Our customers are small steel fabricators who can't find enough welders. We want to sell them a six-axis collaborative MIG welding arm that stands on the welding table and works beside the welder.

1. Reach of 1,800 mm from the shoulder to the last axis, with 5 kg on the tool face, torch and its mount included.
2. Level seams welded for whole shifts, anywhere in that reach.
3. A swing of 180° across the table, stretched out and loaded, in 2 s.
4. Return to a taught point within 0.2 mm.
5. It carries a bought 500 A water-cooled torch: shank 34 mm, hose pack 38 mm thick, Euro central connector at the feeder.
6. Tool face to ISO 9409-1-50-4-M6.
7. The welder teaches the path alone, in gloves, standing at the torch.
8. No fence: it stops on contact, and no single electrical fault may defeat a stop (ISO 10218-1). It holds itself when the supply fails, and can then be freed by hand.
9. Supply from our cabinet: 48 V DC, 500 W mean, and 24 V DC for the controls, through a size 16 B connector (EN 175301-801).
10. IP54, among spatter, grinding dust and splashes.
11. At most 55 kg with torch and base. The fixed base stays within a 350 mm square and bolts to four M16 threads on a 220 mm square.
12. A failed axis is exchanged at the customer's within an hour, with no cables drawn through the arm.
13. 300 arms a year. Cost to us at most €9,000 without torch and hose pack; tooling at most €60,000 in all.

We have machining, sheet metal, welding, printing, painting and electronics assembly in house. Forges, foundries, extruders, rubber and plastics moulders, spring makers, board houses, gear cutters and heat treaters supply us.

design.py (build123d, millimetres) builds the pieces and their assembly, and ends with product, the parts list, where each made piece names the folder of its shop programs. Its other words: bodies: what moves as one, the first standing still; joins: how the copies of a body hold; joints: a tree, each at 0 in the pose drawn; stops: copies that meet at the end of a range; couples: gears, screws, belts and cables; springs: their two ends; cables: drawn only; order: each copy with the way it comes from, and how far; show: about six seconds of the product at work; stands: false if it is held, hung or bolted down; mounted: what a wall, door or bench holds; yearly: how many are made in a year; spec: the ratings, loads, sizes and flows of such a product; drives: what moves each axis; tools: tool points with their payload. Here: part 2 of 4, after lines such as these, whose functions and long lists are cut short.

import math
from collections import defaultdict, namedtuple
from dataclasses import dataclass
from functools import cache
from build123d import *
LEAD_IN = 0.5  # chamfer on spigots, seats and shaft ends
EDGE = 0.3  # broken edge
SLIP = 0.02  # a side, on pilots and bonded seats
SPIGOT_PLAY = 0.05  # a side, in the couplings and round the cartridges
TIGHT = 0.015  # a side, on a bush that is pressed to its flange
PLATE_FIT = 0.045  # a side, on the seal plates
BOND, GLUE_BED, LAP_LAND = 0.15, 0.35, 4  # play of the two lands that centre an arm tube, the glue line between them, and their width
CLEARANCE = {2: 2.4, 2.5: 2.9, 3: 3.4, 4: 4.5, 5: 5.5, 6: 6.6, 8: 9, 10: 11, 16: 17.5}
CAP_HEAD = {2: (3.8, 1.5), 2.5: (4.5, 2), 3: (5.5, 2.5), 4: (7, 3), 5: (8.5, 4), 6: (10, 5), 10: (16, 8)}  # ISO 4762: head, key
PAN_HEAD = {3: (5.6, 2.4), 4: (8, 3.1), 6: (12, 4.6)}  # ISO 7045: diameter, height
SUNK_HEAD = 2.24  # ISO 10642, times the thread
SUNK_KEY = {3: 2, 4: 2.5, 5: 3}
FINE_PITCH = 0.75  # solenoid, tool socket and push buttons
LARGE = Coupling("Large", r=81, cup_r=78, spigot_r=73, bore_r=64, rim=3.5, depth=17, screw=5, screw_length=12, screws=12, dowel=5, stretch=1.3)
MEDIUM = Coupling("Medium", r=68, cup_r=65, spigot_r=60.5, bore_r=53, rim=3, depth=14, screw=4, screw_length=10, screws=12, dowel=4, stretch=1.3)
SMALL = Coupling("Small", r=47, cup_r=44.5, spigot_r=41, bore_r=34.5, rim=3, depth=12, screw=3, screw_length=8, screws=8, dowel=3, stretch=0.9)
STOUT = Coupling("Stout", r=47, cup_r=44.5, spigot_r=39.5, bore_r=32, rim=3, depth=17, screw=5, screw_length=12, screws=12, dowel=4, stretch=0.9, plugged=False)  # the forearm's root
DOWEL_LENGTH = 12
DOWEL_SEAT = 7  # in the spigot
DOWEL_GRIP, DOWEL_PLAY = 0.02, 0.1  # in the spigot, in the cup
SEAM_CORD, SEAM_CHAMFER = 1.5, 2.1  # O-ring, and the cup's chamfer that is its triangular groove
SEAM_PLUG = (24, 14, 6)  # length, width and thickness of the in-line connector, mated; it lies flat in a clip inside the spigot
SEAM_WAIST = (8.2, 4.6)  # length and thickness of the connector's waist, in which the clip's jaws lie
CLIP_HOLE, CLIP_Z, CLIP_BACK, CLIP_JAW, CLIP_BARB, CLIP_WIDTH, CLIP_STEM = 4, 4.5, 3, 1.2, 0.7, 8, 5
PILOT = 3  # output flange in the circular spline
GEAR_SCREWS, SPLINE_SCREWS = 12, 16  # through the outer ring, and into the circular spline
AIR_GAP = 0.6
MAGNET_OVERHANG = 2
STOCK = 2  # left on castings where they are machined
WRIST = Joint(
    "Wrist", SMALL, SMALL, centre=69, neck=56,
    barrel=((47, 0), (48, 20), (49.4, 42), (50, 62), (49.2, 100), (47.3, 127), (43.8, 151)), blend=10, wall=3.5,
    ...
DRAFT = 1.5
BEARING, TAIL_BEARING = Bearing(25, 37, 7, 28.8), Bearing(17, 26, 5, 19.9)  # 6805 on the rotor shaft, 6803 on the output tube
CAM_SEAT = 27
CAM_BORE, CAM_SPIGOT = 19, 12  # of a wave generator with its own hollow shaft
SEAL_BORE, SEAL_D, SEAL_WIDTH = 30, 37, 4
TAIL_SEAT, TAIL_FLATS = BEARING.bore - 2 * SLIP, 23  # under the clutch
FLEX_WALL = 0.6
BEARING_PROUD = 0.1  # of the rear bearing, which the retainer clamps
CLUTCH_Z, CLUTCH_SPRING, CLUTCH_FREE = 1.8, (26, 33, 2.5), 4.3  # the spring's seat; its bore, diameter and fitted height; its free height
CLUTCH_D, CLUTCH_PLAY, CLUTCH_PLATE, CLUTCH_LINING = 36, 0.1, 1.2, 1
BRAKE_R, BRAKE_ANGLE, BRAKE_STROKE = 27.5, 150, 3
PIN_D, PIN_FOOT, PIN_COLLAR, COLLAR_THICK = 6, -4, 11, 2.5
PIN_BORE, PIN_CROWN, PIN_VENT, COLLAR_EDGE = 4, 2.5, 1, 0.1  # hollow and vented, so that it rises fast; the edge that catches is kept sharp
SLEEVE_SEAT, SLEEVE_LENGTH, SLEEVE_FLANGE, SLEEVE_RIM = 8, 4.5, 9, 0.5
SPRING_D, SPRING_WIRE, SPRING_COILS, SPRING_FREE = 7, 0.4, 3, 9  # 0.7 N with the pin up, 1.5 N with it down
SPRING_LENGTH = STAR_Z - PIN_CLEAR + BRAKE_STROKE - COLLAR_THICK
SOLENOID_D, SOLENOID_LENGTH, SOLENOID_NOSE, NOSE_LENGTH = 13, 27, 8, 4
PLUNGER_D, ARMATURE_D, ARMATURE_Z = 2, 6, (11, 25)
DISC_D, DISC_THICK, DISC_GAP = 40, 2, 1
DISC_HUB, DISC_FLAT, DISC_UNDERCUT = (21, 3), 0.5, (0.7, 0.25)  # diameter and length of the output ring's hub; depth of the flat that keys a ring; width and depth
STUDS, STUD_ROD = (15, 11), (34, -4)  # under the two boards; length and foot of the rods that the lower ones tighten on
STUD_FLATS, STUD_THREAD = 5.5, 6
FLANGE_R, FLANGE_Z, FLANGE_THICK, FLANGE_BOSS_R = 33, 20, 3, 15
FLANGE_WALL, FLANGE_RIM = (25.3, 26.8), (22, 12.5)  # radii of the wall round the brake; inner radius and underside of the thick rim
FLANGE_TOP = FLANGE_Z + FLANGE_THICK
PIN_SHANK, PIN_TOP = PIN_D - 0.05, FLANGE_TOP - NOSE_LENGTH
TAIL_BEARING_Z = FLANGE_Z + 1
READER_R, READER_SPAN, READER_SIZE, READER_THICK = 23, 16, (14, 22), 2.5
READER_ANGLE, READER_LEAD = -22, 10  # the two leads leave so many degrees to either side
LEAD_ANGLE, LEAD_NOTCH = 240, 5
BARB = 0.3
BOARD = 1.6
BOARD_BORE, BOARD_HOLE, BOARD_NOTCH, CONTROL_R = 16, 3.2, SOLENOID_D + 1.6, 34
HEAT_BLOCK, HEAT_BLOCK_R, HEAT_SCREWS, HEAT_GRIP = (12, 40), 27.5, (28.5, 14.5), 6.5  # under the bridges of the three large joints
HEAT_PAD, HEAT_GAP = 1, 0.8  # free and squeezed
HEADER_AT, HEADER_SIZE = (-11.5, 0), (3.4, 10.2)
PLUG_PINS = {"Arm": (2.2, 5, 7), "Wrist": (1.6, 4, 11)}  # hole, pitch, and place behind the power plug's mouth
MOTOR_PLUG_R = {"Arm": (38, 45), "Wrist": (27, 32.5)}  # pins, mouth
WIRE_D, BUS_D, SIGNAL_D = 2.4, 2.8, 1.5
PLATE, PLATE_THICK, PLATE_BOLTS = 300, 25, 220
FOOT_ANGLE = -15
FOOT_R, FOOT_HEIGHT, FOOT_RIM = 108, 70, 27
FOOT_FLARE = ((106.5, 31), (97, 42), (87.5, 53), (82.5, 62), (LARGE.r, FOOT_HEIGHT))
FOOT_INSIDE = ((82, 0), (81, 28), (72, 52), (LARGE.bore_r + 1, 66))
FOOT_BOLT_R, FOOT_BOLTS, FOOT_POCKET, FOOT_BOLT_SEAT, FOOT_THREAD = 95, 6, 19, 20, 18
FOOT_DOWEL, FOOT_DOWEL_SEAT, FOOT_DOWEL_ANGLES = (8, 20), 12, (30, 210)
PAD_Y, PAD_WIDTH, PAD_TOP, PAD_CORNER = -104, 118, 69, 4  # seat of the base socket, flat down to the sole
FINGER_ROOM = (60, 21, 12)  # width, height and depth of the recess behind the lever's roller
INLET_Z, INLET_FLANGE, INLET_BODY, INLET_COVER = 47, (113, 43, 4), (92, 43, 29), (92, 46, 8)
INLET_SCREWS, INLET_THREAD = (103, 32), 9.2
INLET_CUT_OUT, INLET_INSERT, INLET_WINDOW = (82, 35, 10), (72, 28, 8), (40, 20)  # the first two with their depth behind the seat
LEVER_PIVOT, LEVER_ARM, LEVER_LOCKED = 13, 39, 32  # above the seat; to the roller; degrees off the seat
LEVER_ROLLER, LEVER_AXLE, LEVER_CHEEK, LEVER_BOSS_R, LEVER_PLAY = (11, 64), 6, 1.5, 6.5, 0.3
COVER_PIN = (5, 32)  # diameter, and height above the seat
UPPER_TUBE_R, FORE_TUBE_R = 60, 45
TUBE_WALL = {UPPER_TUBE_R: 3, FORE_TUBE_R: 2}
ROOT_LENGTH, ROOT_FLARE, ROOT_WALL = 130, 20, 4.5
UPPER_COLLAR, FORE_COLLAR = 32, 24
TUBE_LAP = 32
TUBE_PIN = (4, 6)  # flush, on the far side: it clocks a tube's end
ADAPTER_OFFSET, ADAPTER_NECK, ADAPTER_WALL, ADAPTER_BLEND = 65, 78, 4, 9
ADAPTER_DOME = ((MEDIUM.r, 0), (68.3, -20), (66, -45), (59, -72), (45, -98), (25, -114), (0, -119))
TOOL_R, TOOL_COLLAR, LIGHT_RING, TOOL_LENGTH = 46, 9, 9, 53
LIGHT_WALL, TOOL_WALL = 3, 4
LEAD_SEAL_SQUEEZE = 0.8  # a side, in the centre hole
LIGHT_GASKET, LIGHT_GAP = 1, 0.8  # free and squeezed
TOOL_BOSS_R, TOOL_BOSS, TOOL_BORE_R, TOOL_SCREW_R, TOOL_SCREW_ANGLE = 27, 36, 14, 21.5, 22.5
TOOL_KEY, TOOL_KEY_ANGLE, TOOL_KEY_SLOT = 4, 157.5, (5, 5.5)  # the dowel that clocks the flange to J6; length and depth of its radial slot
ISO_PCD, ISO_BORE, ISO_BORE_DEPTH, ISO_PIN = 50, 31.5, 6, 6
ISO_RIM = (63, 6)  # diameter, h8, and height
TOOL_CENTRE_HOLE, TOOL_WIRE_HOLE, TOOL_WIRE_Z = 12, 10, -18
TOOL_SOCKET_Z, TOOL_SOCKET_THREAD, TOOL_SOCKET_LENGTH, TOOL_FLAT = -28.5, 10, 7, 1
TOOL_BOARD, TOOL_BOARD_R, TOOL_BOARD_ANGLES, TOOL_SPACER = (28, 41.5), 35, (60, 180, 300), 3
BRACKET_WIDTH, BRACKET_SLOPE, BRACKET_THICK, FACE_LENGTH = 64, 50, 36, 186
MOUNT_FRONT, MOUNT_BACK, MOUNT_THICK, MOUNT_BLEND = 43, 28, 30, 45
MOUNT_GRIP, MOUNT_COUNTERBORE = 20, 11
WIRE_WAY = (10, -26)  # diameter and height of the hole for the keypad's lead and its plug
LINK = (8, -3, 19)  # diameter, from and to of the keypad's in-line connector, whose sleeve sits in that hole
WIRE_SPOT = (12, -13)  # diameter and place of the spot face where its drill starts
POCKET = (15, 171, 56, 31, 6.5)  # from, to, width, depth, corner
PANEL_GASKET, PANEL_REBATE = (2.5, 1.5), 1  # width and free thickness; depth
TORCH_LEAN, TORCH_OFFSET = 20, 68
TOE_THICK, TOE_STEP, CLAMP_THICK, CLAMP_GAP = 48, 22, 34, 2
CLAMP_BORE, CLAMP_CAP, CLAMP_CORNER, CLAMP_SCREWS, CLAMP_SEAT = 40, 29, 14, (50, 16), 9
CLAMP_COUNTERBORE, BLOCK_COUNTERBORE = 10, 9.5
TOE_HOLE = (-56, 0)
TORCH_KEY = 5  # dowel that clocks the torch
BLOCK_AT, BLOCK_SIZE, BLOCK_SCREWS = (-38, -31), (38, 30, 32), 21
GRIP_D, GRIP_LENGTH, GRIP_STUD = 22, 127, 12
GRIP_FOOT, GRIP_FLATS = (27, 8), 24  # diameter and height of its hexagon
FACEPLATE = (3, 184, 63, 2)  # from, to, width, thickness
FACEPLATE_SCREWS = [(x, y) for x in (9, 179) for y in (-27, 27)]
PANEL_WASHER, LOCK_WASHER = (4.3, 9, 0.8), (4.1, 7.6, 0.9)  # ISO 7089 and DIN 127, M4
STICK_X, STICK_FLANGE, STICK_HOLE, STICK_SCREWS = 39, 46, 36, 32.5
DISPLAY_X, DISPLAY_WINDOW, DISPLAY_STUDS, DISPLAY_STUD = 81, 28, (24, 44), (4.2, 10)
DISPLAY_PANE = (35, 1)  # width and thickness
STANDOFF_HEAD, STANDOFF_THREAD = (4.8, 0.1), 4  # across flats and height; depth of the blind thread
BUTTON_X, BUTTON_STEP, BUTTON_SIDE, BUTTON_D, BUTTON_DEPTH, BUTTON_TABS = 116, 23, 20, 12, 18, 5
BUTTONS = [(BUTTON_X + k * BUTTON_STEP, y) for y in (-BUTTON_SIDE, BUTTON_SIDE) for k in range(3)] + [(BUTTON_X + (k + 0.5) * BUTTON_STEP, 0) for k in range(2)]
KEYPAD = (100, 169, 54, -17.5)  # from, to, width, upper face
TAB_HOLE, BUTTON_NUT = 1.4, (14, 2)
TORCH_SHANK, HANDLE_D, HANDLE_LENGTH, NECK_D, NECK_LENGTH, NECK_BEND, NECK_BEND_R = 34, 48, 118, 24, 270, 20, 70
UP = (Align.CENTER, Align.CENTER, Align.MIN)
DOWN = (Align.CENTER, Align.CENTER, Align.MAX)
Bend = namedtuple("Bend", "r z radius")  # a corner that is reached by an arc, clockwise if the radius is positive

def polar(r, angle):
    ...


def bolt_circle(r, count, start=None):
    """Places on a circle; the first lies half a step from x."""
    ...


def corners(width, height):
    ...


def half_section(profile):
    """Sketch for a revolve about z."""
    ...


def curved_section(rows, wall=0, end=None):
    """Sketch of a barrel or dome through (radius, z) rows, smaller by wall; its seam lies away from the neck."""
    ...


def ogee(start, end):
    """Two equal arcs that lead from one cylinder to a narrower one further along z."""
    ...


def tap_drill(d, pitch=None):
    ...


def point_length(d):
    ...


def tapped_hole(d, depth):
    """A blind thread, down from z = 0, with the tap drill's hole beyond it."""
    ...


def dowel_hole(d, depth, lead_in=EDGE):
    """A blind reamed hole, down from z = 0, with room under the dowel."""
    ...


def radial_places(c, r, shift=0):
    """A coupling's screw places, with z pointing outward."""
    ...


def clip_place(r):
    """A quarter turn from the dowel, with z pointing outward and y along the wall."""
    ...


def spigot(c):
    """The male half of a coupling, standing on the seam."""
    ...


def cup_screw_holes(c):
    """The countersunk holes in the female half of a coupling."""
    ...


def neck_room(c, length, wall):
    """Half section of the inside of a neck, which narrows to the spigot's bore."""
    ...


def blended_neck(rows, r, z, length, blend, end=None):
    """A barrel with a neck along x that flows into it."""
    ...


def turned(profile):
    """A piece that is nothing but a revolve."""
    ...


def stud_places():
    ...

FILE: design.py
def clutch_seat_profile():
    """It stands on the rear bearing's inner ring."""
    bore_r, foot_r, r = BEARING.bore / 2 + SPIGOT_PLAY, BEARING.split / 2 - 0.1, CLUTCH_SPRING[1] / 2
    return [(bore_r, BEARING_PROUD, EDGE), (foot_r, BEARING_PROUD), (foot_r, CLUTCH_Z - 1), (r, CLUTCH_Z - 1), (r, CLUTCH_Z), (bore_r, CLUTCH_Z)]


@cache
def make_clutch_plate():
    with BuildPart() as plate:
        with BuildSketch():
            Circle(BEARING.bore / 2 + CLUTCH_PLAY)
            Rectangle(CLUTCH_D, TAIL_FLATS + 2 * CLUTCH_PLAY, mode=Mode.INTERSECT)
        hole = extrude(amount=CLUTCH_PLATE, mode=Mode.PRIVATE)
        Cylinder(CLUTCH_D / 2, CLUTCH_PLATE, align=UP)
        add(hole, mode=Mode.SUBTRACT)
    return plate.part


def brake_pin_profile():
    """As the spring holds it up: the collar stands between two points of the star, and the shank runs in a bore on either side of it."""
    shank, over, hollow = PIN_SHANK / 2, SPRING_LENGTH + COLLAR_THICK, PIN_TOP - PIN_CROWN
    return [(PIN_BORE / 2, PIN_FOOT), (shank, PIN_FOOT, EDGE), (shank, SPRING_LENGTH), (PIN_COLLAR / 2, SPRING_LENGTH), (PIN_COLLAR / 2, over, COLLAR_EDGE), (shank, over),
            (shank, PIN_TOP, LEAD_IN), (0, PIN_TOP), (0, hollow + point_length(PIN_BORE)), (PIN_BORE / 2, hollow)]


PIN_VENT_FRAME = Pos(PLUNGER_D / 2 + 0.4, 0, PIN_TOP)


@cache
def make_brake_pin():
    with BuildPart() as pin:
        revolve(half_section(brake_pin_profile()), Axis.Z)
        with Locations(PIN_VENT_FRAME):
            Hole(PIN_VENT / 2, PIN_CROWN + 1)
    return pin.part


def brake_sleeve_profile():
    """It lies flush in the deck."""
    seat_r = SLEEVE_SEAT / 2 + TIGHT
    return [(PIN_D / 2, -SLEEVE_LENGTH), (seat_r, -SLEEVE_LENGTH, EDGE), (seat_r, -SLEEVE_RIM), (SLEEVE_FLANGE / 2, -SLEEVE_RIM), (SLEEVE_FLANGE / 2, 0), (PIN_D / 2, 0)]


@cache
def make_brake_spring():
    with BuildPart() as spring:
        Cylinder(SPRING_D / 2, SPRING_LENGTH, align=UP)
        Cylinder(SPRING_D / 2 - SPRING_WIRE, SPRING_LENGTH, align=UP, mode=Mode.SUBTRACT)
    return spring.part


def reader_screws():
    return [(READER_R, side * READER_SPAN / 2) for side in (1, -1)]


READER_FRAME, BRIDGE_FRAME = Rot(0, 0, READER_ANGLE), Rot(0, 0, LEAD_ANGLE)
READER_WINDOW = READER_SIZE[1] + 1
NOSE_THREAD = NOSE_LENGTH + 0.3  # and the tap drill's hole 1.2 deeper


def heat_screws():
    return [(HEAT_SCREWS[0], side * HEAT_SCREWS[1] / 2) for side in (1, -1)]


def encoder_flange_profile():
    """A hat over the brake, piloted in the deck's recess. It carries the output tube's bearing, both readers and the solenoid."""
    inside, outside, (rim_r, rim_z) = FLANGE_WALL[0], FLANGE_WALL[1] - SLIP / 2, FLANGE_RIM
    seat_r, boss = TAIL_BEARING.d / 2 - 0.005, TAIL_BEARING_Z + TAIL_BEARING.width
    return [(inside, 0), (outside, 0, EDGE), (outside, rim_z), (FLANGE_R, rim_z, EDGE), (FLANGE_R, FLANGE_TOP, EDGE), (FLANGE_BOSS_R, FLANGE_TOP), (FLANGE_BOSS_R, boss, EDGE),
            (seat_r, boss, EDGE), (seat_r, TAIL_BEARING_Z), (seat_r - 1, TAIL_BEARING_Z), (seat_r - 1, FLANGE_Z), (rim_r, FLANGE_Z), (rim_r, rim_z), (inside, rim_z)]


@cache
def make_encoder_flange():
    with BuildPart() as flange:
        revolve(half_section(encoder_flange_profile()), Axis.Z)
        with Locations(READER_FRAME):
            Box(FLANGE_R + 1, READER_WINDOW, FLANGE_Z, align=(Align.MIN, Align.CENTER, Align.MIN), mode=Mode.SUBTRACT)
            with Locations(*reader_screws()):
                Hole(CLEARANCE[2] / 2)
        with Locations(*stud_places()):
            Hole(BOARD_HOLE / 2)
        with Locations(polar(BRAKE_R, BRAKE_ANGLE)):
            Cylinder(PIN_COLLAR / 2 + 0.5, FLANGE_RIM[1], align=UP, mode=Mode.SUBTRACT)
            Hole(PIN_D / 2)
            with Locations((0, 0, FLANGE_TOP)):
                Cylinder(SOLENOID_NOSE / 2, NOSE_THREAD, align=DOWN, mode=Mode.SUBTRACT)
                Cylinder(tap_drill(SOLENOID_NOSE, FINE_PITCH) / 2, NOSE_THREAD + 1.2, align=DOWN, mode=Mode.SUBTRACT)
        with Locations(BRIDGE_FRAME * Pos(0, 0, FLANGE_TOP)):
            with Locations(*heat_screws()):
                add(tapped_hole(3, 6.5), mode=Mode.SUBTRACT)
        with BuildSketch():  # notch for the wrist motor's cores
            with Locations(BRIDGE_FRAME * Pos(WRIST.lead_r + LEAD_NOTCH / 2, 0)):
                SlotCenterToCenter(LEAD_NOTCH, LEAD_NOTCH)
        extrude(amount=FLANGE_TOP, mode=Mode.SUBTRACT)
    return flange.part


@cache
def make_heat_block():
    """Leads the bridges' heat from the power board into the encoder flange and the motor housing."""
    height = STUDS[0] - HEAT_GAP
    with BuildPart() as block:
        with Locations((HEAT_BLOCK_R, 0)):
            Box(*HEAT_BLOCK, height, align=UP)
        with Locations(*[(x, y, height) for x, y in heat_screws()]):
            CounterBoreHole(CLEARANCE[3] / 2, 3, height - HEAT_GRIP)
    return block.part


@cache
def make_heat_pad():
    with BuildPart() as pad:
        Box(*HEAT_BLOCK, HEAT_PAD)
    return pad.part


def joint_board(r):
    """The solenoid stands through both boards, so that the push cap's pin reaches its button."""
    with BuildPart() as board:
        with BuildSketch():
            Circle(r)
            Circle(BOARD_BORE / 2, mode=Mode.SUBTRACT)
            with Locations(*stud_places()):
                Circle(BOARD_HOLE / 2, mode=Mode.SUBTRACT)
            with Locations(Rot(0, 0, BRAKE_ANGLE) * Pos(BRAKE_R, 0)):
                Circle(BOARD_NOTCH / 2, mode=Mode.SUBTRACT)
                if r < BRAKE_R + BOARD_NOTCH:
                    Rectangle(BOARD_NOTCH, BOARD_NOTCH, align=(Align.MIN, Align.CENTER), mode=Mode.SUBTRACT)
        extrude(amount=BOARD)
    return board.part


def plug_pins(j):
    """The pins of the power and motor plugs, in their own frames."""
    (_, pitch, back), (pins_r, mouth_r) = PLUG_PINS[j.boards], MOTOR_PLUG_R[j.boards]
    return {"power": [(-back, side * pitch / 2) for side in (1, -1)], "motor": [(pins_r - mouth_r, k * pitch) for k in (-1, 0, 1)]}


def power_board(j):
    with BuildPart() as board:
        add(joint_board(j.board_r))
        with Locations(*[Pos(point(frame, *pin, 0)[:2]) for use, pins in plug_pins(j).items() for frame in plug_places(j)[use] for pin in pins]):
            Hole(PLUG_PINS[j.boards][0] / 2)
    return board.part


# ---------------------------------------------------------------- Bought for the joints; a gear's z runs from its output face
@cache
def circular_spline(g):
    """With the inner ring of the crossed roller bearing."""
    teeth_r, teeth_end = g.pitch_d / 2 + 0.2, PILOT + 2 + g.teeth_width
    with BuildPart() as spline:
        revolve(half_section([(g.pilot_d / 2, 0, EDGE), (g.spline_d / 2, 0, LEAD_IN), (g.spline_d / 2, g.length - 4), (teeth_r + 1.5, g.length - 4), (teeth_r + 1.5, teeth_end),
                              (teeth_r, teeth_end), (teeth_r, PILOT + 0.5), (g.pilot_d / 2, PILOT + 0.5)]), Axis.Z)
        with Locations(*bolt_circle(g.spline_pcd / 2, SPLINE_SCREWS)):
            Cylinder(g.screw / 2, 10, align=UP, mode=Mode.SUBTRACT)
    return spline.part


@cache
def output_bearing(g):
    """Outer ring of the crossed roller bearing."""
    with BuildPart() as ring:
        revolve(half_section([(g.spline_d / 2 + 0.05, g.length - g.ring), (g.d / 2, g.length - g.ring, LEAD_IN), (g.d / 2, g.length - 3), (g.spline_d / 2 + 0.05, g.length - 3)]), Axis.Z)
        with Locations(*bolt_circle(g.pcd / 2, GEAR_SCREWS)):
            Cylinder(CLEARANCE[g.screw] / 2, g.length, align=UP, mode=Mode.SUBTRACT)
    return ring.part


@cache
def flexspline(g):
    r, brim_r = g.pitch_d / 2, g.spline_d / 2 + 0.05
    with BuildPart() as hat:
        revolve(half_section([(r - FLEX_WALL, PILOT + 0.5), (r, PILOT + 0.5), (r, g.length - 1 - FLEX_WALL), (brim_r, g.length - 1 - FLEX_WALL), (brim_r, g.length - 3), (g.d / 2, g.length - 3),
                              (g.d / 2, g.length, EDGE), (brim_r, g.length), (brim_r, g.length - 1), (r - FLEX_WALL, g.length - 1)]), Axis.Z)
        with Locations(*bolt_circle(g.pcd / 2, GEAR_SCREWS)):
            Cylinder(CLEARANCE[g.screw] / 2, g.length, align=UP, mode=Mode.SUBTRACT)
    return hat.part


@cache
def wave_generator(g):
    r, front, back, shaft_r = g.pitch_d / 2 - FLEX_WALL - 0.1, PILOT + 1, PILOT + 1 + g.teeth_width, BEARING.bore / 2
    if not g.hollow:
        return turned([(CAM_SEAT / 2, front), (r, front, EDGE), (r, back, EDGE), (CAM_SEAT / 2, back, EDGE)])
    return turned([(CAM_BORE / 2, PILOT - BEARING.width), (shaft_r, PILOT - BEARING.width, EDGE), (shaft_r, PILOT), (14, PILOT), (14, front), (r, front, EDGE), (r, back, EDGE),
                   (shaft_r, back), (shaft_r, back + CAM_SPIGOT, LEAD_IN), (CAM_BORE / 2, back + CAM_SPIGOT)])


@cache
def stator(m):
    with BuildPart() as stack:
        Cylinder(m.d / 2, m.stack, align=UP)
        Cylinder(m.gap_d / 2, m.stack, align=UP, mode=Mode.SUBTRACT)
        with PolarLocations(m.gap_d / 2, m.slots):
            Box(2.4, 1.2, m.stack, align=UP, mode=Mode.SUBTRACT)
    return stack.part


@cache
def windings(m):
    overhang, inner, outer = (m.length - m.stack) / 2, m.gap_d / 2 + 1.3, m.d / 2 - m.rim
    with BuildPart() as coils:
        for root, tip in ((0, -overhang), (m.stack, m.stack + overhang)):
            revolve(half_section([(inner, root), (outer, root), (outer, tip, 1), (inner, tip, 1)]), Axis.Z)
    return coils.part


@cache
def magnet_ring(m):
    r, length = m.gap_d / 2 - AIR_GAP, m.stack + 2 * MAGNET_OVERHANG
    with BuildPart() as rotor:
        Cylinder(r, length, align=UP)
        Cylinder(m.bore / 2, length, align=UP, mode=Mode.SUBTRACT)
        with PolarLocations(r, m.poles):
            Box(r - m.bore / 2, 0.5, length, align=UP, mode=Mode.SUBTRACT)
    return rotor.part


@cache
def ring(bore, d, width):
    with BuildPart() as part:
        Cylinder(d / 2, width, align=UP)
        Cylinder(bore / 2, width, align=UP, mode=Mode.SUBTRACT)
    return part.part


@cache
def bearing_ring(b, outer):
    r, race_r, ball = (b.d / 2, b.split / 2 + 0.05, b.width / 4) if outer else (b.bore / 2, b.split / 2, b.width / 4)
    return turned([(r, 0), (race_r, 0), (race_r, ball + 0.05), Bend(race_r, b.width - ball - 0.05, -ball), (race_r, b.width), (r, b.width)])


@cache
def make_shaft_seal():
    lip, case = SEAL_BORE / 2 - 0.1, SEAL_D / 2 + 0.05
    return turned([(lip, 0.8), (lip + 1, 0.5), (lip + 1.2, 2.8), (case - 1, 2.8), (case - 1, 0), (case, 0), (case, SEAL_WIDTH), (lip + 0.6, SEAL_WIDTH)])


@cache
def encoder_ring(nut, hub=None):
    """Its bore has a flat."""
    with BuildPart() as disc:
        Cylinder(DISC_D / 2, DISC_THICK, align=UP)
        if hub:
            Cylinder(hub[0] / 2, hub[1], align=UP)
        with BuildSketch():
            Circle(nut.d / 2 + SLIP / 2)
            split(bisect_by=Plane.XZ.offset(DISC_FLAT - SLIP - nut.d / 2), keep=Keep.TOP)
        extrude(amount=DISC_HUB[1], mode=Mode.SUBTRACT)
    return disc.part


@cache
def encoder_reader(hole, all_round=False):
    """The output's reader is a ring on the flange's boss, with two opposed heads: run-out and tilt of its disc cancel."""
    with BuildPart() as reader:
        with BuildSketch():
            with Locations((READER_R, 0)):
                RectangleRounded(*READER_SIZE, 2)
            if all_round:
                Circle(DISC_D / 2 + 0.5)
                Circle(FLANGE_BOSS_R + SPIGOT_PLAY, mode=Mode.SUBTRACT)
            with Locations(*reader_screws()):
                Circle(hole / 2, mode=Mode.SUBTRACT)
        extrude(amount=READER_THICK)
    return reader.part


@cache
def make_brake_solenoid():
    rod, bore, low, high = PLUNGER_D / 2 + 0.03, ARMATURE_D / 2 + 0.03, ARMATURE_Z[0] - BRAKE_STROKE, ARMATURE_Z[1]
    return turned([(rod, -NOSE_LENGTH), (SOLENOID_NOSE / 2, -NOSE_LENGTH), (SOLENOID_NOSE / 2, 0), (SOLENOID_D / 2, 0), (SOLENOID_D / 2, SOLENOID_LENGTH, LEAD_IN),
                   (rod, SOLENOID_LENGTH), (rod, high), (bore, high), (bore, low), (rod, low)])


@cache
def make_solenoid_plunger():
    """Push rod, armature, and the button that frees the brake by hand."""
    rod, r, (low, high), button = PLUNGER_D / 2, ARMATURE_D / 2, ARMATURE_Z, SOLENOID_LENGTH + BRAKE_STROKE + 0.5
    return turned([(0, -NOSE_LENGTH), (rod, -NOSE_LENGTH), (rod, low), (r, low), (r, high), (rod, high), (rod, button), (r, button), (r, button + 1.5, LEAD_IN), (0, button + 1.5)])


@cache
def keyed_plug(length, width, height):
    """A board socket with its plug in it; the lead leaves at x = 0, toward +x."""
    with BuildPart() as plug:
        Box(length, width, height, align=(Align.MAX, Align.CENTER, Align.MIN))
        chamfer(plug.edges().filter_by(Axis.X).group_by(Axis.Y)[-1].sort_by(Axis.Z)[-1], height / 3)
    return plug.part


@cache
def lead_bush(bore, d, length, barb):
    r = d / 2
    catch = [(r + barb, -length)] if barb else []
    return turned([(bore / 2, -length - 1), (r - 0.2, -length - 1), *catch, (r, -length), (r, 0), (r + 0.6, 0), (r + 0.6, 1), (bore / 2, 1)])


@cache
def make_harness_grip():
    """Slit grommet in the power board's bore: its floor holds the three cores, so that their twist stays off the plugs."""
    r, top = BOARD_BORE / 2, BOARD + 0.8
    with BuildPart() as grip:
        revolve(half_section([(0, -5), (r + 0.8, -5, 1), (r + 0.8, 0), (r, 0), (r, BOARD), (r + 0.8, BOARD), (r + 0.8, top), (r - 1, top, 0.8), (r - 1, -3), (0, -3)]), Axis.Z)
        for core in HARNESS:
            with Locations(core.bore):
                Hole(core.d / 2)
    return grip.part


@cache
def upright_plug(length, width, height):
    """The same, for a lead that leaves straight away from the board."""
    with BuildPart() as plug:
        Box(length, width, height, align=UP)
        chamfer(plug.edges().filter_by(Axis.Z).sort_by_distance((length, width, 0))[0], length / 3)
    return plug.part


@cache
def make_seam_connector():
    """Both halves, mated. It hangs down from its clip's back, and the leads leave along y."""
    length, width, thickness = SEAM_PLUG
    with BuildPart() as connector:
        Box(thickness, length, width, align=DOWN)
        with Locations(*[(side * thickness / 2, 0, 0) for side in (-1, 1)]):
            Box(thickness - SEAM_WAIST[1], SEAM_WAIST[0], width, align=DOWN, mode=Mode.SUBTRACT)
        chamfer(connector.faces().sort_by(Axis.Z)[-1].edges().filter_by(Axis.Y), 0.5)
    return connector.part


@cache
def make_connector_clip():
    """z = 0 is the spigot's bore. Its ribbed stem is pushed into the wall, and two barbed jaws take the connector."""
    inside, back, catch = SEAM_WAIST[1] / 2, -CLIP_BACK, -CLIP_BACK - SEAM_PLUG[1]
    outside, tip = inside + CLIP_JAW, catch - 2
    with BuildPart() as clip:
        with BuildSketch(Plane.XZ):
            Polygon((0, -EDGE), (0, back), (inside, back), (inside, catch), (inside - CLIP_BARB, catch), (inside + 0.4, tip), (outside, tip), (outside, -EDGE), align=None)
            mirror(about=Plane.YZ)
        extrude(amount=CLIP_WIDTH / 2, both=True)
        stem_r = CLIP_HOLE / 2 + PLATE_FIT  # the ribs are drawn as they lie in the hole
        revolve(half_section([(0, -EDGE), (stem_r, -EDGE), (stem_r, CLIP_STEM, LEAD_IN), (0, CLIP_STEM)]), Axis.Z)
    return clip.part


@cache
def make_stacking_header():
    with BuildPart() as header:
        Box(*HEADER_SIZE, STUDS[1], align=UP)
    return header.part


# ================================================================ Standard parts
@cache
def cap_screw(d, length):  # ISO 4762
    head, key = CAP_HEAD[d]
    with BuildPart() as screw:
        Cylinder(d / 2, length, align=DOWN)
        Cylinder(head / 2, d, align=UP)
        with BuildSketch(Plane.XY.offset(d)):
            RegularPolygon(key / 2, 6, major_radius=False)
        extrude(amount=-0.6 * d, mode=Mode.SUBTRACT)
    return screw.part


@cache
def sunk_screw(d, length):  # ISO 10642
    head_r = SUNK_HEAD * d / 2
    with BuildPart() as screw:
        revolve(half_section([(0, 0), (head_r, 0), (d / 2, d / 2 - head_r), (d / 2, -length), (0, -length)]), Axis.Z)
        with BuildSketch():
            RegularPolygon(SUNK_KEY[d] / 2, 6, major_radius=False)
        extrude(amount=-0.4 * d, mode=Mode.SUBTRACT)
    return screw.part


@cache
def pan_screw(d, length):  # ISO 7045
    head, height = PAN_HEAD[d]
    with BuildPart() as screw:
        Cylinder(head / 2, height, align=UP)
        fillet(screw.edges().sort_by(Axis.Z)[-1], 0.55 * height)
        Cylinder(d / 2, length, align=DOWN)
        with Locations((0, 0, height)):
            for angle in (0, 90):
                Box(d, d / 5, height / 2, rotation=(0, 0, angle), align=DOWN, mode=Mode.SUBTRACT)
    return screw.part


@cache
def hexagon(flats, height, bore=0, shank=None):
    """A nut, or with shank (diameter, length) a bolt or a stud."""
    with BuildPart() as part:
        with BuildSketch():
            RegularPolygon(flats / 2, 6, major_radius=False)
            if bore:
                Circle(bore / 2, mode=Mode.SUBTRACT)
        extrude(amount=height)
        if shank:
            Cylinder(shank[0] / 2, shank[1], align=DOWN)
    return part.part


def lock_nut(n):
    return hexagon(n.flats, n.height, n.d)


@cache
def stud(length):
    with BuildPart() as part:
        add(hexagon(STUD_FLATS, length, shank=(3, STUD_THREAD)))
        with Locations((0, 0, length)):
            Cylinder(1.5, STUD_THREAD + 2, align=DOWN, mode=Mode.SUBTRACT)
    return part.part


@cache
def make_lock_washer():
    _, d, thickness = LOCK_WASHER
    with BuildPart() as washer:
        add(ring(*LOCK_WASHER))
        with Locations((d / 2, 0, thickness / 2)):
            Box(d / 2, 0.3, 4 * thickness, rotation=(30, 0, 0), mode=Mode.SUBTRACT)
    return washer.part


@cache
def threaded_rod(d, length):
    return turned([(0, 0), (0, -length), (d / 2, -length, LEAD_IN), (d / 2, 0, LEAD_IN)])


@cache
def dowel(d, length):  # ISO 2338
    return turned([(0, 0), (d / 2, 0, EDGE), (d / 2, length, EDGE), (0, length)])


# ================================================================ Plate and foot
def foot_bolts():
    return bolt_circle(FOOT_BOLT_R, FOOT_BOLTS, 0)


def foot_dowels():
    return [polar(FOOT_BOLT_R, angle) for angle in FOOT_DOWEL_ANGLES]


@cache
def make_base_plate():
    with BuildPart() as plate:
        Box(PLATE, PLATE, PLATE_THICK, align=UP)
        with Locations((0, 0, PLATE_THICK)):
            with Locations(*corners(PLATE_BOLTS, PLATE_BOLTS)):
                Hole(CLEARANCE[16] / 2)
            with Locations(Rot(0, 0, FOOT_ANGLE)):
                with Locations(*foot_bolts()):
                    add(tapped_hole(10, FOOT_THREAD), mode=Mode.SUBTRACT)
                with Locations(*foot_dowels()):
                    add(dowel_hole(FOOT_DOWEL[0] - DOWEL_GRIP, FOOT_DOWEL_SEAT), mode=Mode.SUBTRACT)
    return plate.part


INLET_FRAME = Pos(0, PAD_Y, INLET_Z) * Rot(90, 0, 0)
LEVER_FRAME = Pos(0, 0, LEVER_PIVOT) * Rot(180 - LEVER_LOCKED, 0, 0) * Rot(0, 90, 0)  # on the socket, with y along the lever and z along its pivots


@cache
def foot_skin(stock=0):
    """The flared ring with the pad for the base socket; stock lies on the pad."""
    with BuildPart() as skin:
        with BuildSketch(Plane.XZ):
            with BuildLine():
                Polyline((0, FOOT_HEIGHT), (0, 0), (FOOT_R + 0.7, 0), (FOOT_R, FOOT_RIM))
                Spline((FOOT_R, FOOT_RIM), *FOOT_FLARE)
                Line(FOOT_FLARE[-1], (0, FOOT_HEIGHT))
            make_face()
        revolve(axis=Axis.Z)
        with BuildSketch():
            RectangleRounded(PAD_WIDTH + 3, -PAD_Y + stock + 2, PAD_CORNER, align=(Align.CENTER, Align.MAX))
        extrude(amount=PAD_TOP, taper=DRAFT)
    return skin.part


def inlet_pockets():
    """Cut-out, window for the lead, and finger recess in the socket's seat, each with its depth."""
    with BuildSketch() as cut_out:
        RectangleRounded(*INLET_CUT_OUT[:2], 3.5)
    with BuildSketch() as window:
        RectangleRounded(*INLET_WINDOW, 6.5)
    with BuildSketch() as recess:
        with Locations((0, -INLET_Z)):
            RectangleRounded(FINGER_ROOM[0], 2 * FINGER_ROOM[1], 10)
    return (cut_out.sketch, INLET_CUT_OUT[2]), (window.sketch, 42), (recess.sketch, FINGER_ROOM[2])


@cache
def make_foot():
    with BuildPart() as foot:
        add(foot_skin(STOCK))
        revolve(half_section([(0, 0), *FOOT_INSIDE, (LARGE.bore_r, FOOT_HEIGHT), (0, FOOT_HEIGHT)]), Axis.Z, mode=Mode.SUBTRACT)
        with Locations((0, 0, FOOT_HEIGHT)):
            add(spigot(LARGE))
        with Locations(INLET_FRAME):
            Box(2 * FOOT_R, 2 * FOOT_HEIGHT, 15, align=UP, mode=Mode.SUBTRACT)
            with Locations(*corners(*INLET_SCREWS)):
                add(tapped_hole(4, INLET_THREAD), mode=Mode.SUBTRACT)
        for outline, depth in inlet_pockets():
            extrude(INLET_FRAME * outline, -depth, mode=Mode.SUBTRACT)
        with Locations(*foot_bolts()):
            Hole(CLEARANCE[10] / 2)
            with Locations((0, 0, FOOT_BOLT_SEAT)):
                Cylinder(FOOT_POCKET / 2, FOOT_HEIGHT - FOOT_BOLT_SEAT, align=UP, mode=Mode.SUBTRACT)
        with Locations(*[Pos(x, y) * Rot(180, 0, 0) for x, y in foot_dowels()]):
            add(dowel_hole(FOOT_DOWEL[0] + DOWEL_PLAY, 9), mode=Mode.SUBTRACT)
    return foot.part


@cache
def make_base_socket():
    length, width, height = INLET_BODY
    with BuildPart() as socket:
        with BuildSketch():
            RectangleRounded(*INLET_FLANGE[:2], 4)
            with Locations(*corners(*INLET_SCREWS)):
                Circle(CLEARANCE[4] / 2, mode=Mode.SUBTRACT)
        extrude(amount=INLET_FLANGE[2])
        with BuildSketch():
            RectangleRounded(length, width, 4)
        extrude(amount=height)
        with BuildSketch(Plane.XY.offset(INLET_FLANGE[2])):
            RectangleRounded(length - 6, width - 6, 2)
        extrude(amount=height, mode=Mode.SUBTRACT)
        with BuildSketch(Plane.XY.offset(-INLET_INSERT[2])):  # contact insert
            RectangleRounded(*INLET_INSERT[:2], 2)
        extrude(amount=height)
        for side in (-1, 1):  # the lever's pivots and their heads
            with Locations(Pos(side * length / 2, 0, LEVER_PIVOT) * Rot(0, side * 90, 0)):
                Cylinder(LEVER_AXLE / 2 - SPIGOT_PLAY, LEVER_CHEEK + 2 * LEVER_PLAY, align=UP)
                with Locations((0, 0, LEVER_CHEEK + 2 * LEVER_PLAY)):
                    Cylinder(LEVER_AXLE / 2 + 1.5, 1, align=UP)
    return socket.part


@cache
def make_base_socket_cover():
    """z = 0 is the socket's seat."""
    (length, width, height), rim = INLET_COVER, INLET_BODY[2]
    with BuildPart() as cover:
        with BuildSketch(Plane.XY.offset(rim)):
            RectangleRounded(length, width, 5)
        extrude(amount=height)
        fillet(cover.faces().sort_by(Axis.Z)[-1].edges(), 2)
        with BuildSketch(Plane.XY.offset(rim)):  # lip
            RectangleRounded(INLET_BODY[0] - 6, INLET_BODY[1] - 6, 2)
            RectangleRounded(INLET_BODY[0] - 9, INLET_BODY[1] - 9, 1, mode=Mode.SUBTRACT)
        extrude(amount=-3)
        with Locations(Pos(0, 0, COVER_PIN[1]) * Rot(0, 90, 0)):
            Cylinder(COVER_PIN[0] / 2, length + 2 * (LEVER_CHEEK + 1))
    return cover.part


@cache
def make_base_socket_lever():
    """The locking stirrup: two cheeks on the socket's pivots, each with a hook over the cover's pin, and the roller's axle between them."""
    inside, pin_r, pin_z = INLET_BODY[0] / 2 + LEVER_PLAY, COVER_PIN[0] / 2, COVER_PIN[1]
    _, grip_y, grip_z = (LEVER_FRAME * Pos(0, LEVER_ARM)).position
    with BuildPart() as lever:
        with BuildSketch(Plane.YZ.offset(inside)):
            hook = [(-pin_r, pin_z - 2 * pin_r), (-pin_r, pin_z + pin_r), (pin_r + 0.5, pin_z + pin_r), (pin_r + 0.5, pin_z + 6)]
            Polygon((-2, LEVER_PIVOT - 3), (4, LEVER_PIVOT + 3), *hook, (grip_y, grip_z + LEVER_BOSS_R - 0.5), (grip_y - 2, grip_z - 3), align=None)
            with Locations((0, LEVER_PIVOT), (grip_y, grip_z)):
                Circle(LEVER_BOSS_R)
            with Locations((0, LEVER_PIVOT)):
                Circle(LEVER_AXLE / 2, mode=Mode.SUBTRACT)
        extrude(amount=LEVER_CHEEK)
        with Locations(LEVER_FRAME * Pos(0, LEVER_ARM, LEVER_ROLLER[1] / 2)):
            Cylinder(LEVER_ROLLER[0] / 2, inside - LEVER_ROLLER[1] / 2, align=UP)
            Cylinder(LEVER_AXLE / 2, LEVER_ROLLER[1] / 2, align=DOWN)
        mirror(about=Plane.YZ)
    return lever.part


# ================================================================ Upper arm and forearm
def cup_outside(c):
    """A tube end's rim and the groove for its band."""
    return [(c.spigot_r, 0, SEAM_CHAMFER), (c.r, 0, EDGE), (c.r, c.rim), (c.cup_r, c.rim), (c.cup_r, c.floor), (c.r, c.floor)]


def lap(tube_r, length):
    """The end that is bonded into a tube: two lands, and the glue's bed between them."""
    bore_r, end = tube_r - TUBE_WALL[tube_r], length + TUBE_LAP
    land, bed = bore_r - BOND, bore_r - GLUE_BED
    return [(land, length), (land, length + LAP_LAND), (bed, length + LAP_LAND), (bed, end - LAP_LAND - 1), (land, end - LAP_LAND - 1), (land, end, 1)]


def pin_place(tube_r, z, side=-1):
    """On a tube's skin, on that side along x, with z pointing outward."""
    return Pos(side * tube_r, 0, z) * Rot(0, side * 90, 0)


def tube_pins(r, length):
    return [pin_place(r, z) for z in (TUBE_LAP / 2, length - TUBE_LAP / 2)]


def arm_tube(r, length):
    """Drawn tube to EN 754-7. Its squared ends butt on the shoulders of the end pieces, and two pins in line set their dowels parallel."""
    with BuildPart() as tube:
        add(ring(2 * (r - TUBE_WALL[r]), 2 * r, length))
        with Locations(*tube_pins(r, length)):
            Hole((TUBE_PIN[0] + DOWEL_PLAY) / 2, TUBE_WALL[r] + 1)
    return tube.part


def root_inside():  # cored
    c, r = LARGE, UPPER_TUBE_R - TUBE_WALL[UPPER_TUBE_R] - ROOT_WALL
    return [(r, ROOT_LENGTH + TUBE_LAP), (r, ROOT_LENGTH - 8), (UPPER_TUBE_R - 3, ROOT_LENGTH - 26), (c.r - 8, 48), (c.r - 8, 38), (c.bore_r - 1, 28), (c.bore_r - 1, c.floor)]


def root_profile():
    c = LARGE
    return [*cup_outside(c), (c.r, ROOT_FLARE), *ogee((c.r, ROOT_FLARE), (UPPER_TUBE_R, ROOT_LENGTH)), *lap(UPPER_TUBE_R, ROOT_LENGTH), *root_inside(), (c.spigot_r, c.floor)]


def collar_profile(c, tube_r, length):
    inside, web = tube_r - TUBE_WALL[tube_r] - 3.5, c.floor + 10
    return [*cup_outside(c), (c.r, c.floor + 3), (tube_r, length), *lap(tube_r, length), (inside, length + TUBE_LAP), (inside, web), (c.bore_r - 0.5, web, LEAD_IN), (c.bore_r - 0.5, c.floor, LEAD_IN), (c.spigot_r, c.floor)]


def tube_end(c, profile, pin):
    with BuildPart() as end:
        revolve(half_section(profile), Axis.Z)
        with Locations(pin):
            Hole((TUBE_PIN[0] - DOWEL_GRIP) / 2, 2 * TUBE_PIN[1])
        add(cup_screw_holes(c), mode=Mode.SUBTRACT)
        with Locations(Pos(c.dowel_r, 0, c.floor) * Rot(180, 0, 0)):
            add(dowel_hole(c.dowel + DOWEL_PLAY, DOWEL_LENGTH - DOWEL_SEAT), mode=Mode.SUBTRACT)
    return end.part


ROOT_PIN = pin_place(UPPER_TUBE_R, ROOT_LENGTH + TUBE_LAP / 2)
UPPER_COLLAR_PIN = pin_place(UPPER_TUBE_R, UPPER_COLLAR + TUBE_LAP / 2)
FORE_ROOT_PIN, FORE_COLLAR_PIN = [pin_place(FORE_TUBE_R, FORE_COLLAR + TUBE_LAP / 2, side) for side in (-1, 1)]
ADAPTER_FRAME = Pos(ADAPTER_NECK, 0, -ADAPTER_OFFSET) * Rot(0, 90, 0)
DOME_ENDS = ((0, -1), (1, 0))

@cache
def adapter_skin():
    return blended_neck(ADAPTER_DOME, STOUT.r, -ADAPTER_OFFSET, ADAPTER_NECK, ADAPTER_BLEND, DOME_ENDS)


@cache
def adapter_room():
    depth = -ADAPTER_DOME[-1][1]
    rows = [(r * (1 - ADAPTER_WALL / MEDIUM.r), z * (1 - ADAPTER_WALL / depth)) for r, z in ADAPTER_DOME]
    with BuildPart() as room:
        revolve(curved_section(rows, end=DOME_ENDS), Axis.Z)
        revolve(half_section([(MEDIUM.bore_r, 1), (MEDIUM.r, 1), (MEDIUM.r, MEDIUM.bore_r - MEDIUM.r - ADAPTER_WALL), (MEDIUM.bore_r, -ADAPTER_WALL)]), Axis.Z, mode=Mode.SUBTRACT)
        with Locations(Pos(0, 0, -ADAPTER_OFFSET) * Rot(0, 90, 0)):
            add(turned(neck_room(STOUT, ADAPTER_NECK, ADAPTER_WALL)))
    return room.part


@cache
def make_elbow_adapter():
    with BuildPart() as adapter:
        add(adapter_skin())
        split(bisect_by=Plane.YZ.offset(ADAPTER_NECK), keep=Keep.BOTTOM)
        add(adapter_room(), mode=Mode.SUBTRACT)
        add(spigot(MEDIUM))
        with Locations(ADAPTER_FRAME):
            add(spigot(STOUT))
    return adapter.part


# ================================================================ Tool flange; z = 0 is J6's seam
def tool_adapter_profile():
    c, step_r = SMALL, TOOL_R - LIGHT_WALL - 0.1
    return [(TOOL_BORE_R, -TOOL_BOSS), (TOOL_BOSS_R - SLIP, -TOOL_BOSS, LEAD_IN), (TOOL_BOSS_R - SLIP, -TOOL_COLLAR - 1.5), (step_r, -TOOL_COLLAR - 1.5, EDGE), (step_r, -TOOL_COLLAR),
            (TOOL_R, -TOOL_COLLAR), (TOOL_R, 0), (c.spigot_r - SPIGOT_PLAY, 0), (c.spigot_r - SPIGOT_PLAY, c.depth, LEAD_IN), (c.bore_r, c.depth), (c.bore_r, -2), (TOOL_BORE_R, -2, 1)]


def tool_screws():
    return bolt_circle(TOOL_SCREW_R, 4, TOOL_SCREW_ANGLE)


TOOL_WIRE_FRAME = Rot(0, 0, -TOOL_SCREW_ANGLE) * Pos(TOOL_BOSS_R, 0, TOOL_WIRE_Z) * Rot(0, 90, 0)
TOOL_KEY_FRAME = Rot(0, 0, TOOL_KEY_ANGLE) * Pos(TOOL_SCREW_R, 0, -TOOL_BOSS)
TOOL_SOCKET_FRAME = Pos(TOOL_R - TOOL_FLAT, 0, TOOL_SOCKET_Z) * Rot(0, 90, 0)
TOOL_BOARD_Z = -TOOL_COLLAR - 1.5 - TOOL_SPACER


@cache
def make_tool_adapter():
    c = SMALL
    with BuildPart() as adapter:
        revolve(half_section(tool_adapter_profile()), Axis.Z)
        with Locations(*radial_places(c, c.spigot_r)):
            Hole(c.screw / 2, c.spigot_r - c.bore_r + 1)
        with Locations(clip_place(c.spigot_r)):
            Hole(CLIP_HOLE / 2, c.spigot_r - c.bore_r + 1)
        with Locations((c.dowel_r, 0, c.depth)):
            add(dowel_hole(c.dowel - DOWEL_GRIP, DOWEL_SEAT), mode=Mode.SUBTRACT)
        with Locations(*[Pos(x, y, -TOOL_BOSS) * Rot(180, 0, 0) for x, y in tool_screws()]):
            add(tapped_hole(5, 12), mode=Mode.SUBTRACT)
        with Locations(TOOL_KEY_FRAME * Rot(180, 0, 0)):
            add(dowel_hole(TOOL_KEY - DOWEL_GRIP, DOWEL_SEAT), mode=Mode.SUBTRACT)
        with Locations(*[Pos(*polar(TOOL_BOARD_R, angle), -TOOL_COLLAR - 1.5) * Rot(180, 0, 0) for angle in TOOL_BOARD_ANGLES]):
            add(tapped_hole(2.5, 6.2), mode=Mode.SUBTRACT)
        with Locations(TOOL_WIRE_FRAME):
            Hole(TOOL_WIRE_HOLE / 2, TOOL_BOSS_R - TOOL_BORE_R + 2)
    return adapter.part


def tool_flange_profile():
    top, floor, face = -TOOL_COLLAR - LIGHT_RING, 1.5 - TOOL_BOSS, -TOOL_LENGTH
    return [(ISO_BORE / 2, face, LEAD_IN), (ISO_RIM[0] / 2, face, LEAD_IN), (ISO_RIM[0] / 2, face + ISO_RIM[1]), (TOOL_R, face + ISO_RIM[1], 1), (TOOL_R, top), (TOOL_R - TOOL_WALL, top), (TOOL_R - TOOL_WALL, floor), (TOOL_BOSS_R, floor, EDGE), (TOOL_BOSS_R, -TOOL_BOSS),
            (TOOL_CENTRE_HOLE / 2, -TOOL_BOSS, LEAD_IN), (TOOL_CENTRE_HOLE / 2, face + ISO_BORE_DEPTH, LEAD_IN), (ISO_BORE / 2, face + ISO_BORE_DEPTH)]


TOOL_COUNTERBORE = (9.5, 7)


def tool_key_slot():
    with BuildSketch(Plane(TOOL_KEY_FRAME)) as slot:
        SlotOverall(TOOL_KEY_SLOT[0], TOOL_KEY + 1.5 * SLIP)
    return slot.sketch


@cache
def make_tool_flange():
    with BuildPart() as flange:
        revolve(half_section(tool_flange_profile()), Axis.Z)
        with Locations(Pos(0, 0, -TOOL_LENGTH) * Rot(0, 180, 0)):  # ISO 9409-1-50-4-M6
            with Locations(*bolt_circle(ISO_PCD / 2, 4)):
                add(tapped_hole(6, 12), mode=Mode.SUBTRACT)
            with Locations((0, ISO_PCD / 2)):
                add(dowel_hole(ISO_PIN, DOWEL_SEAT), mode=Mode.SUBTRACT)
        with Locations(*[Pos(x, y, -TOOL_LENGTH) * Rot(180, 0, 0) for x, y in tool_screws()]):
            CounterBoreHole(CLEARANCE[5] / 2, TOOL_COUNTERBORE[0] / 2, TOOL_COUNTERBORE[1], TOOL_LENGTH - TOOL_BOSS)
        extrude(tool_key_slot(), -TOOL_KEY_SLOT[1], mode=Mode.SUBTRACT)
        with Locations(TOOL_SOCKET_FRAME):
            Box(14, TOOL_R, TOOL_FLAT + 1, align=UP, mode=Mode.SUBTRACT)
            Hole(TOOL_SOCKET_THREAD / 2, TOOL_WALL + 1)
    return flange.part


def light_ring_profile():
    return [(TOOL_R - LIGHT_WALL, 0), (TOOL_R, 0), (TOOL_R, LIGHT_RING - LIGHT_GAP), (TOOL_R - LIGHT_WALL, LIGHT_RING - LIGHT_GAP, EDGE)]


@cache
def make_light_ring_gasket():
    return ring(2 * (TOOL_R - TOOL_WALL), 2 * TOOL_R - 0.4, LIGHT_GASKET)


@cache
def make_keypad_lead_seal():
    r = TOOL_CENTRE_HOLE / 2 + LEAD_SEAL_SQUEEZE
    return turned([(BUS_D / 2, -8), (r, -8, 1), (r, 0), (r + 1.5, 0), (r + 1.5, 1.5), (BUS_D / 2, 1.5)])


@cache
def make_tool_board():
    with BuildPart() as board:
        with BuildSketch():
            Circle(TOOL_BOARD[1])
            Circle(TOOL_BOARD[0], mode=Mode.SUBTRACT)
            with Locations(*[polar(TOOL_BOARD_R, angle) for angle in TOOL_BOARD_ANGLES]):
                Circle(1.35, mode=Mode.SUBTRACT)
        extrude(amount=BOARD)
    return board.part


@cache
def make_tool_socket():
    with BuildPart() as socket:
        revolve(half_section([(0, -TOOL_SOCKET_LENGTH), (TOOL_SOCKET_THREAD / 2, -TOOL_SOCKET_LENGTH), (TOOL_SOCKET_THREAD / 2, 0), (6.5, 0), (6.5, 1.5), (5, 1.5), (5, 5, EDGE),
                              (4, 5), (4, -2), (2.7, -2), (2.7, 4.5), (0, 4.5)]), Axis.Z)
        with Locations((0, 0, 4.5)):
            with Locations((0, 0), *bolt_circle(1.7, 7)):
                Hole(0.35, 3)
    return socket.part


def centring_ring_profile():
    r = ISO_BORE / 2 - SLIP / 2
    return [(13, 0, EDGE), (r, 0, LEAD_IN), (r, 9, LEAD_IN), (13, 9, EDGE)]


# ================================================================ Teaching bracket
MOUNT_FRAME = Rot(0, -BRACKET_SLOPE, 0) * Pos(-MOUNT_FRONT, 0, 0)  # middle of the face that meets the tool flange
TOE_FRAME = Pos(FACE_LENGTH, 0, 0) * Rot(0, TORCH_LEAN - BRACKET_SLOPE, 0) * Pos(TORCH_OFFSET, 0, 0)  # torch axis, on top of the toe
RING_SEAT = 4  # centring ring in the bracket
CUTTER_CORNER = 7  # inside corners of the side profile


def side_view(frame, x, z):
    point = (frame * Pos(x, 0, z)).position
    return point.X, point.Z


def meets_underside(frame, z):
    """Where the level z of that frame crosses the underside of the sloping beam."""
    (x0, z0), (x1, z1) = side_view(frame, 0, z), side_view(frame, 1, z)
    return x0 + (x1 - x0) * (-BRACKET_THICK - z0) / (z1 - z0), -BRACKET_THICK


def bracket_outline():
    """Side view, clockwise, as (x, z, corner radius)."""
    split_x = -CLAMP_GAP / 2
    return [(*side_view(MOUNT_FRAME, -MOUNT_BACK, 0), 0), (0, 0, 0), (FACE_LENGTH, 0, CUTTER_CORNER), (*side_view(TOE_FRAME, split_x, 0), 0), (*side_view(TOE_FRAME, split_x, -CLAMP_THICK), 0),
            (*side_view(TOE_FRAME, -TOE_STEP, -CLAMP_THICK), CUTTER_CORNER), (*side_view(TOE_FRAME, -TOE_STEP, -TOE_THICK), 2), (*meets_underside(TOE_FRAME, -TOE_THICK), 5),
            (*meets_underside(MOUNT_FRAME, -MOUNT_THICK), MOUNT_BLEND), (*side_view(MOUNT_FRAME, -MOUNT_BACK, -MOUNT_THICK), 4)]


def clamp_screws(x):
    """In the toe's frame, with z pointing forward."""
    return [Pos(x, y, z - CLAMP_THICK / 2) * Rot(0, 90, 0) for y, z in corners(*CLAMP_SCREWS)]


def block_screws(y):
    """In the toe's frame, with z pointing out of the bracket's side."""
    return [Pos(BLOCK_AT[0] + side * BLOCK_SCREWS / 2, y, BLOCK_AT[1]) * Rot(90, 0, 0) for side in (-1, 1)]


def bracket_side():
    with BuildSketch(Plane.XZ) as side:
        Polygon(*[corner[:2] for corner in bracket_outline()[::-1]], align=None)
        for x, z, radius in bracket_outline():
            if radius:
                fillet(side.vertices().sort_by_distance((x, z, 0))[0], radius)
    return side.sketch


def pocket_outline(margin=0):
    start, end, width, _, corner = POCKET
    with BuildSketch() as outline:
        with Locations(((start + end) / 2, 0)):
            RectangleRounded(end - start + 2 * margin, width + 2 * margin, corner + margin)
    return outline.sketch


TORCH_KEY_FRAME = Pos(-CLAMP_BORE / 2, 0, -CLAMP_THICK / 2) * Rot(0, 90, 0)  # on the floor of the torch's seat, with z toward the torch


@cache
def make_teaching_bracket():
    start, depth = POCKET[0], POCKET[3]
    with BuildPart() as bracket:
        extrude(bracket_side(), BRACKET_WIDTH / 2, both=True)
        extrude(pocket_outline(), -depth, mode=Mode.SUBTRACT)  # room for joystick, display and keypad
        extrude(pocket_outline(PANEL_GASKET[0]), -PANEL_REBATE, mode=Mode.SUBTRACT)
        with Locations(*FACEPLATE_SCREWS):
            add(tapped_hole(4, 8), mode=Mode.SUBTRACT)
        with Locations(Pos(start + 1, 0, WIRE_WAY[1]) * Rot(0, -90, 0)):
            Cylinder(WIRE_WAY[0] / 2, start + MOUNT_FRONT, align=UP, mode=Mode.SUBTRACT)
        with Locations(Pos(WIRE_SPOT[1], 0, WIRE_WAY[1]) * Rot(0, -90, 0)):
            Cylinder(WIRE_SPOT[0] / 2, MOUNT_FRONT, align=UP, mode=Mode.SUBTRACT)
        with Locations(MOUNT_FRAME):  # ISO 9409-1-50-4-M6
            Cylinder(ISO_BORE / 2, RING_SEAT, align=DOWN, mode=Mode.SUBTRACT)
            with Locations((0, ISO_PCD / 2)):
                add(dowel_hole(ISO_PIN + DOWEL_PLAY, 7), mode=Mode.SUBTRACT)
            with Locations(*[(x, y, -MOUNT_GRIP) for x, y in bolt_circle(ISO_PCD / 2, 4)]):
                Cylinder(CLEARANCE[6] / 2, MOUNT_GRIP, align=UP, mode=Mode.SUBTRACT)
                Cylinder(MOUNT_COUNTERBORE / 2, MOUNT_THICK, align=DOWN, mode=Mode.SUBTRACT)
        with Locations(TOE_FRAME):
            Cylinder(CLAMP_BORE / 2, TOE_THICK, align=DOWN, mode=Mode.SUBTRACT)
            with Locations(TORCH_KEY_FRAME * Pos(0, 0, -DOWEL_SEAT - 1)):
                Cylinder((TORCH_KEY - DOWEL_GRIP) / 2, DOWEL_LENGTH, align=UP, mode=Mode.SUBTRACT)
            with Locations(TOE_HOLE):
                add(tapped_hole(5, 8), mode=Mode.SUBTRACT)
            with Locations(*clamp_screws(-CLAMP_GAP / 2), *block_screws(-BRACKET_WIDTH / 2)):
                add(tapped_hole(5, 10), mode=Mode.SUBTRACT)
    return bracket.part


def clamp_cap_outline():
    half, back = BRACKET_WIDTH / 2, CLAMP_GAP / 2
    return [(back, -half), (CLAMP_CAP - CLAMP_CORNER, -half), (CLAMP_CAP, CLAMP_CORNER - half), (CLAMP_CAP, half - CLAMP_CORNER), (CLAMP_CAP - CLAMP_CORNER, half), (back, half)]


@cache
def make_clamp_cap():
    with BuildPart() as cap:
        with BuildSketch():
            Polygon(*clamp_cap_outline(), align=None)
            Circle(CLAMP_BORE / 2, mode=Mode.SUBTRACT)
        extrude(amount=-CLAMP_THICK)
        with Locations(*clamp_screws(CLAMP_SEAT + 1)):
            Cylinder(CLEARANCE[5] / 2, CLAMP_SEAT + 1, align=DOWN, mode=Mode.SUBTRACT)
            Cylinder(CLAMP_COUNTERBORE / 2, CLAMP_CAP, align=UP, mode=Mode.SUBTRACT)
    return cap.part


def insulating_sleeve_profile():
    return [(TORCH_SHANK / 2, -CLAMP_THICK), (CLAMP_BORE / 2, -CLAMP_THICK, LEAD_IN), (CLAMP_BORE / 2, 0), (HANDLE_D / 2, 0), (HANDLE_D / 2, 2), (TORCH_SHANK / 2, 2, LEAD_IN)]


SLEEVE_SLIT = 2


@cache
def make_insulating_sleeve():
    with BuildPart() as sleeve:
        revolve(half_section(insulating_sleeve_profile()), Axis.Z)
        Box(SLEEVE_SLIT, HANDLE_D, 3 * CLAMP_THICK, align=(Align.CENTER, Align.MIN, Align.CENTER), mode=Mode.SUBTRACT)
        with Locations(TORCH_KEY_FRAME):
            Cylinder(CLEARANCE[TORCH_KEY] / 2, DOWEL_LENGTH, mode=Mode.SUBTRACT)
    return sleeve.part


BLOCK_GRIP = 7  # under the heads of its screws


@cache
def make_grip_block():
    """Its origin is the middle of the face that meets the bracket."""
    length, width, height = BLOCK_SIZE
    with BuildPart() as block:
        Box(length, width, height, align=(Align.CENTER, Align.MAX, Align.CENTER))
        with Locations(*[Pos(side * BLOCK_SCREWS / 2, -width, 0) * Rot(90, 0, 0) for side in (-1, 1)]):
            CounterBoreHole(CLEARANCE[5] / 2, BLOCK_COUNTERBORE / 2, width - BLOCK_GRIP)
        with Locations((0, -width / 2, height / 2)):
            add(tapped_hole(8, GRIP_STUD + 2), mode=Mode.SUBTRACT)
    return block.part


def grip_profile():
    r, foot_r, foot = GRIP_D / 2, GRIP_FOOT[0] / 2, GRIP_FOOT[1]
    return [(0, -GRIP_STUD), (4, -GRIP_STUD, 0.8), (4, -2.5), (3.1, -2.5), (3.1, 0), (foot_r, 0, LEAD_IN), (foot_r, foot, 1), (r, foot), (r, GRIP_LENGTH - r), Bend(0, GRIP_LENGTH, -r)]


def grip_hexagon():
    with BuildSketch() as outline:
        RegularPolygon(GRIP_FLATS / 2, 6, major_radius=False)
    return outline.sketch


@cache
def make_grip():
    with BuildPart() as grip:
        revolve(half_section(grip_profile()), Axis.Z)
        extrude(grip_hexagon(), GRIP_LENGTH, both=True, mode=Mode.INTERSECT)
    return grip.part


def stick_screws():
    return [(STICK_X + x, y) for x, y in corners(STICK_SCREWS, STICK_SCREWS)]


def display_studs():
    return [(DISPLAY_X + x, y) for x, y in corners(*DISPLAY_STUDS)]


@cache
def make_faceplate():
    start, end, width, thickness = FACEPLATE
    with BuildPart() as plate:
        with BuildSketch():
            with Locations(((start + end) / 2, 0)):
                RectangleRounded(end - start, width, 4)
            with Locations((DISPLAY_X, 0)):
                RectangleRounded(DISPLAY_WINDOW, DISPLAY_WINDOW, 2.5, mode=Mode.SUBTRACT)
            for places, d in (([(STICK_X, 0)], STICK_HOLE), (stick_screws(), CLEARANCE[3]), (display_studs(), DISPLAY_STUD[0]), (BUTTONS, BUTTON_D + 0.2), (FACEPLATE_SCREWS, CLEARANCE[4])):
                with Locations(*places):
                    Circle(d / 2, mode=Mode.SUBTRACT)
        extrude(amount=thickness)
    return plate.part


@cache
def make_faceplate_gasket():
    width, thickness = PANEL_GASKET
    with BuildPart() as gasket:
        extrude(pocket_outline(width - 0.1), thickness)
        extrude(pocket_outline(), thickness, mode=Mode.SUBTRACT)
    return gasket.part


@cache
def make_display_pane():
    """Bonded behind the faceplate's window, against spatter and dust."""
    width, thickness = DISPLAY_PANE
    with BuildPart() as pane:
        with BuildSketch():
            RectangleRounded(width, width, 2)
        extrude(amount=thickness)
    return pane.part


@cache
def make_display_standoff():
    d, length = DISPLAY_STUD
    with BuildPart() as standoff:
        with Locations((0, 0, -STANDOFF_HEAD[1])):  # the head is 0.9 thick and sinks into the plate; only what shows is drawn
            add(hexagon(*STANDOFF_HEAD))
        Cylinder(d / 2, length, align=UP)
        with Locations((0, 0, length)):
            Cylinder(1.5, STANDOFF_THREAD, align=DOWN, mode=Mode.SUBTRACT)
    return standoff.part


def button_tabs():
    return [(x + side * BUTTON_TABS / 2, y) for x, y in BUTTONS for side in (-1, 1)]


@cache
def make_keypad_connector():
    (d, start, end), sleeve_r = LINK, WIRE_WAY[0] / 2 + BARB
    return turned([(0, start), (d / 2, start, LEAD_IN), (d / 2, 0), (sleeve_r, 2), (sleeve_r, POCKET[0] - 3), (d / 2, POCKET[0] - 1), (d / 2, end, LEAD_IN), (0, end)])


@cache
def make_keypad_board():
    start, end, width, _ = KEYPAD
    with BuildPart() as board:
        with BuildSketch():
            with Locations(((start + end) / 2, 0)):
                RectangleRounded(end - start, width, 4)
            with Locations(*button_tabs()):
                Circle(TAB_HOLE / 2, mode=Mode.SUBTRACT)
        extrude(amount=BOARD)
    return board.part
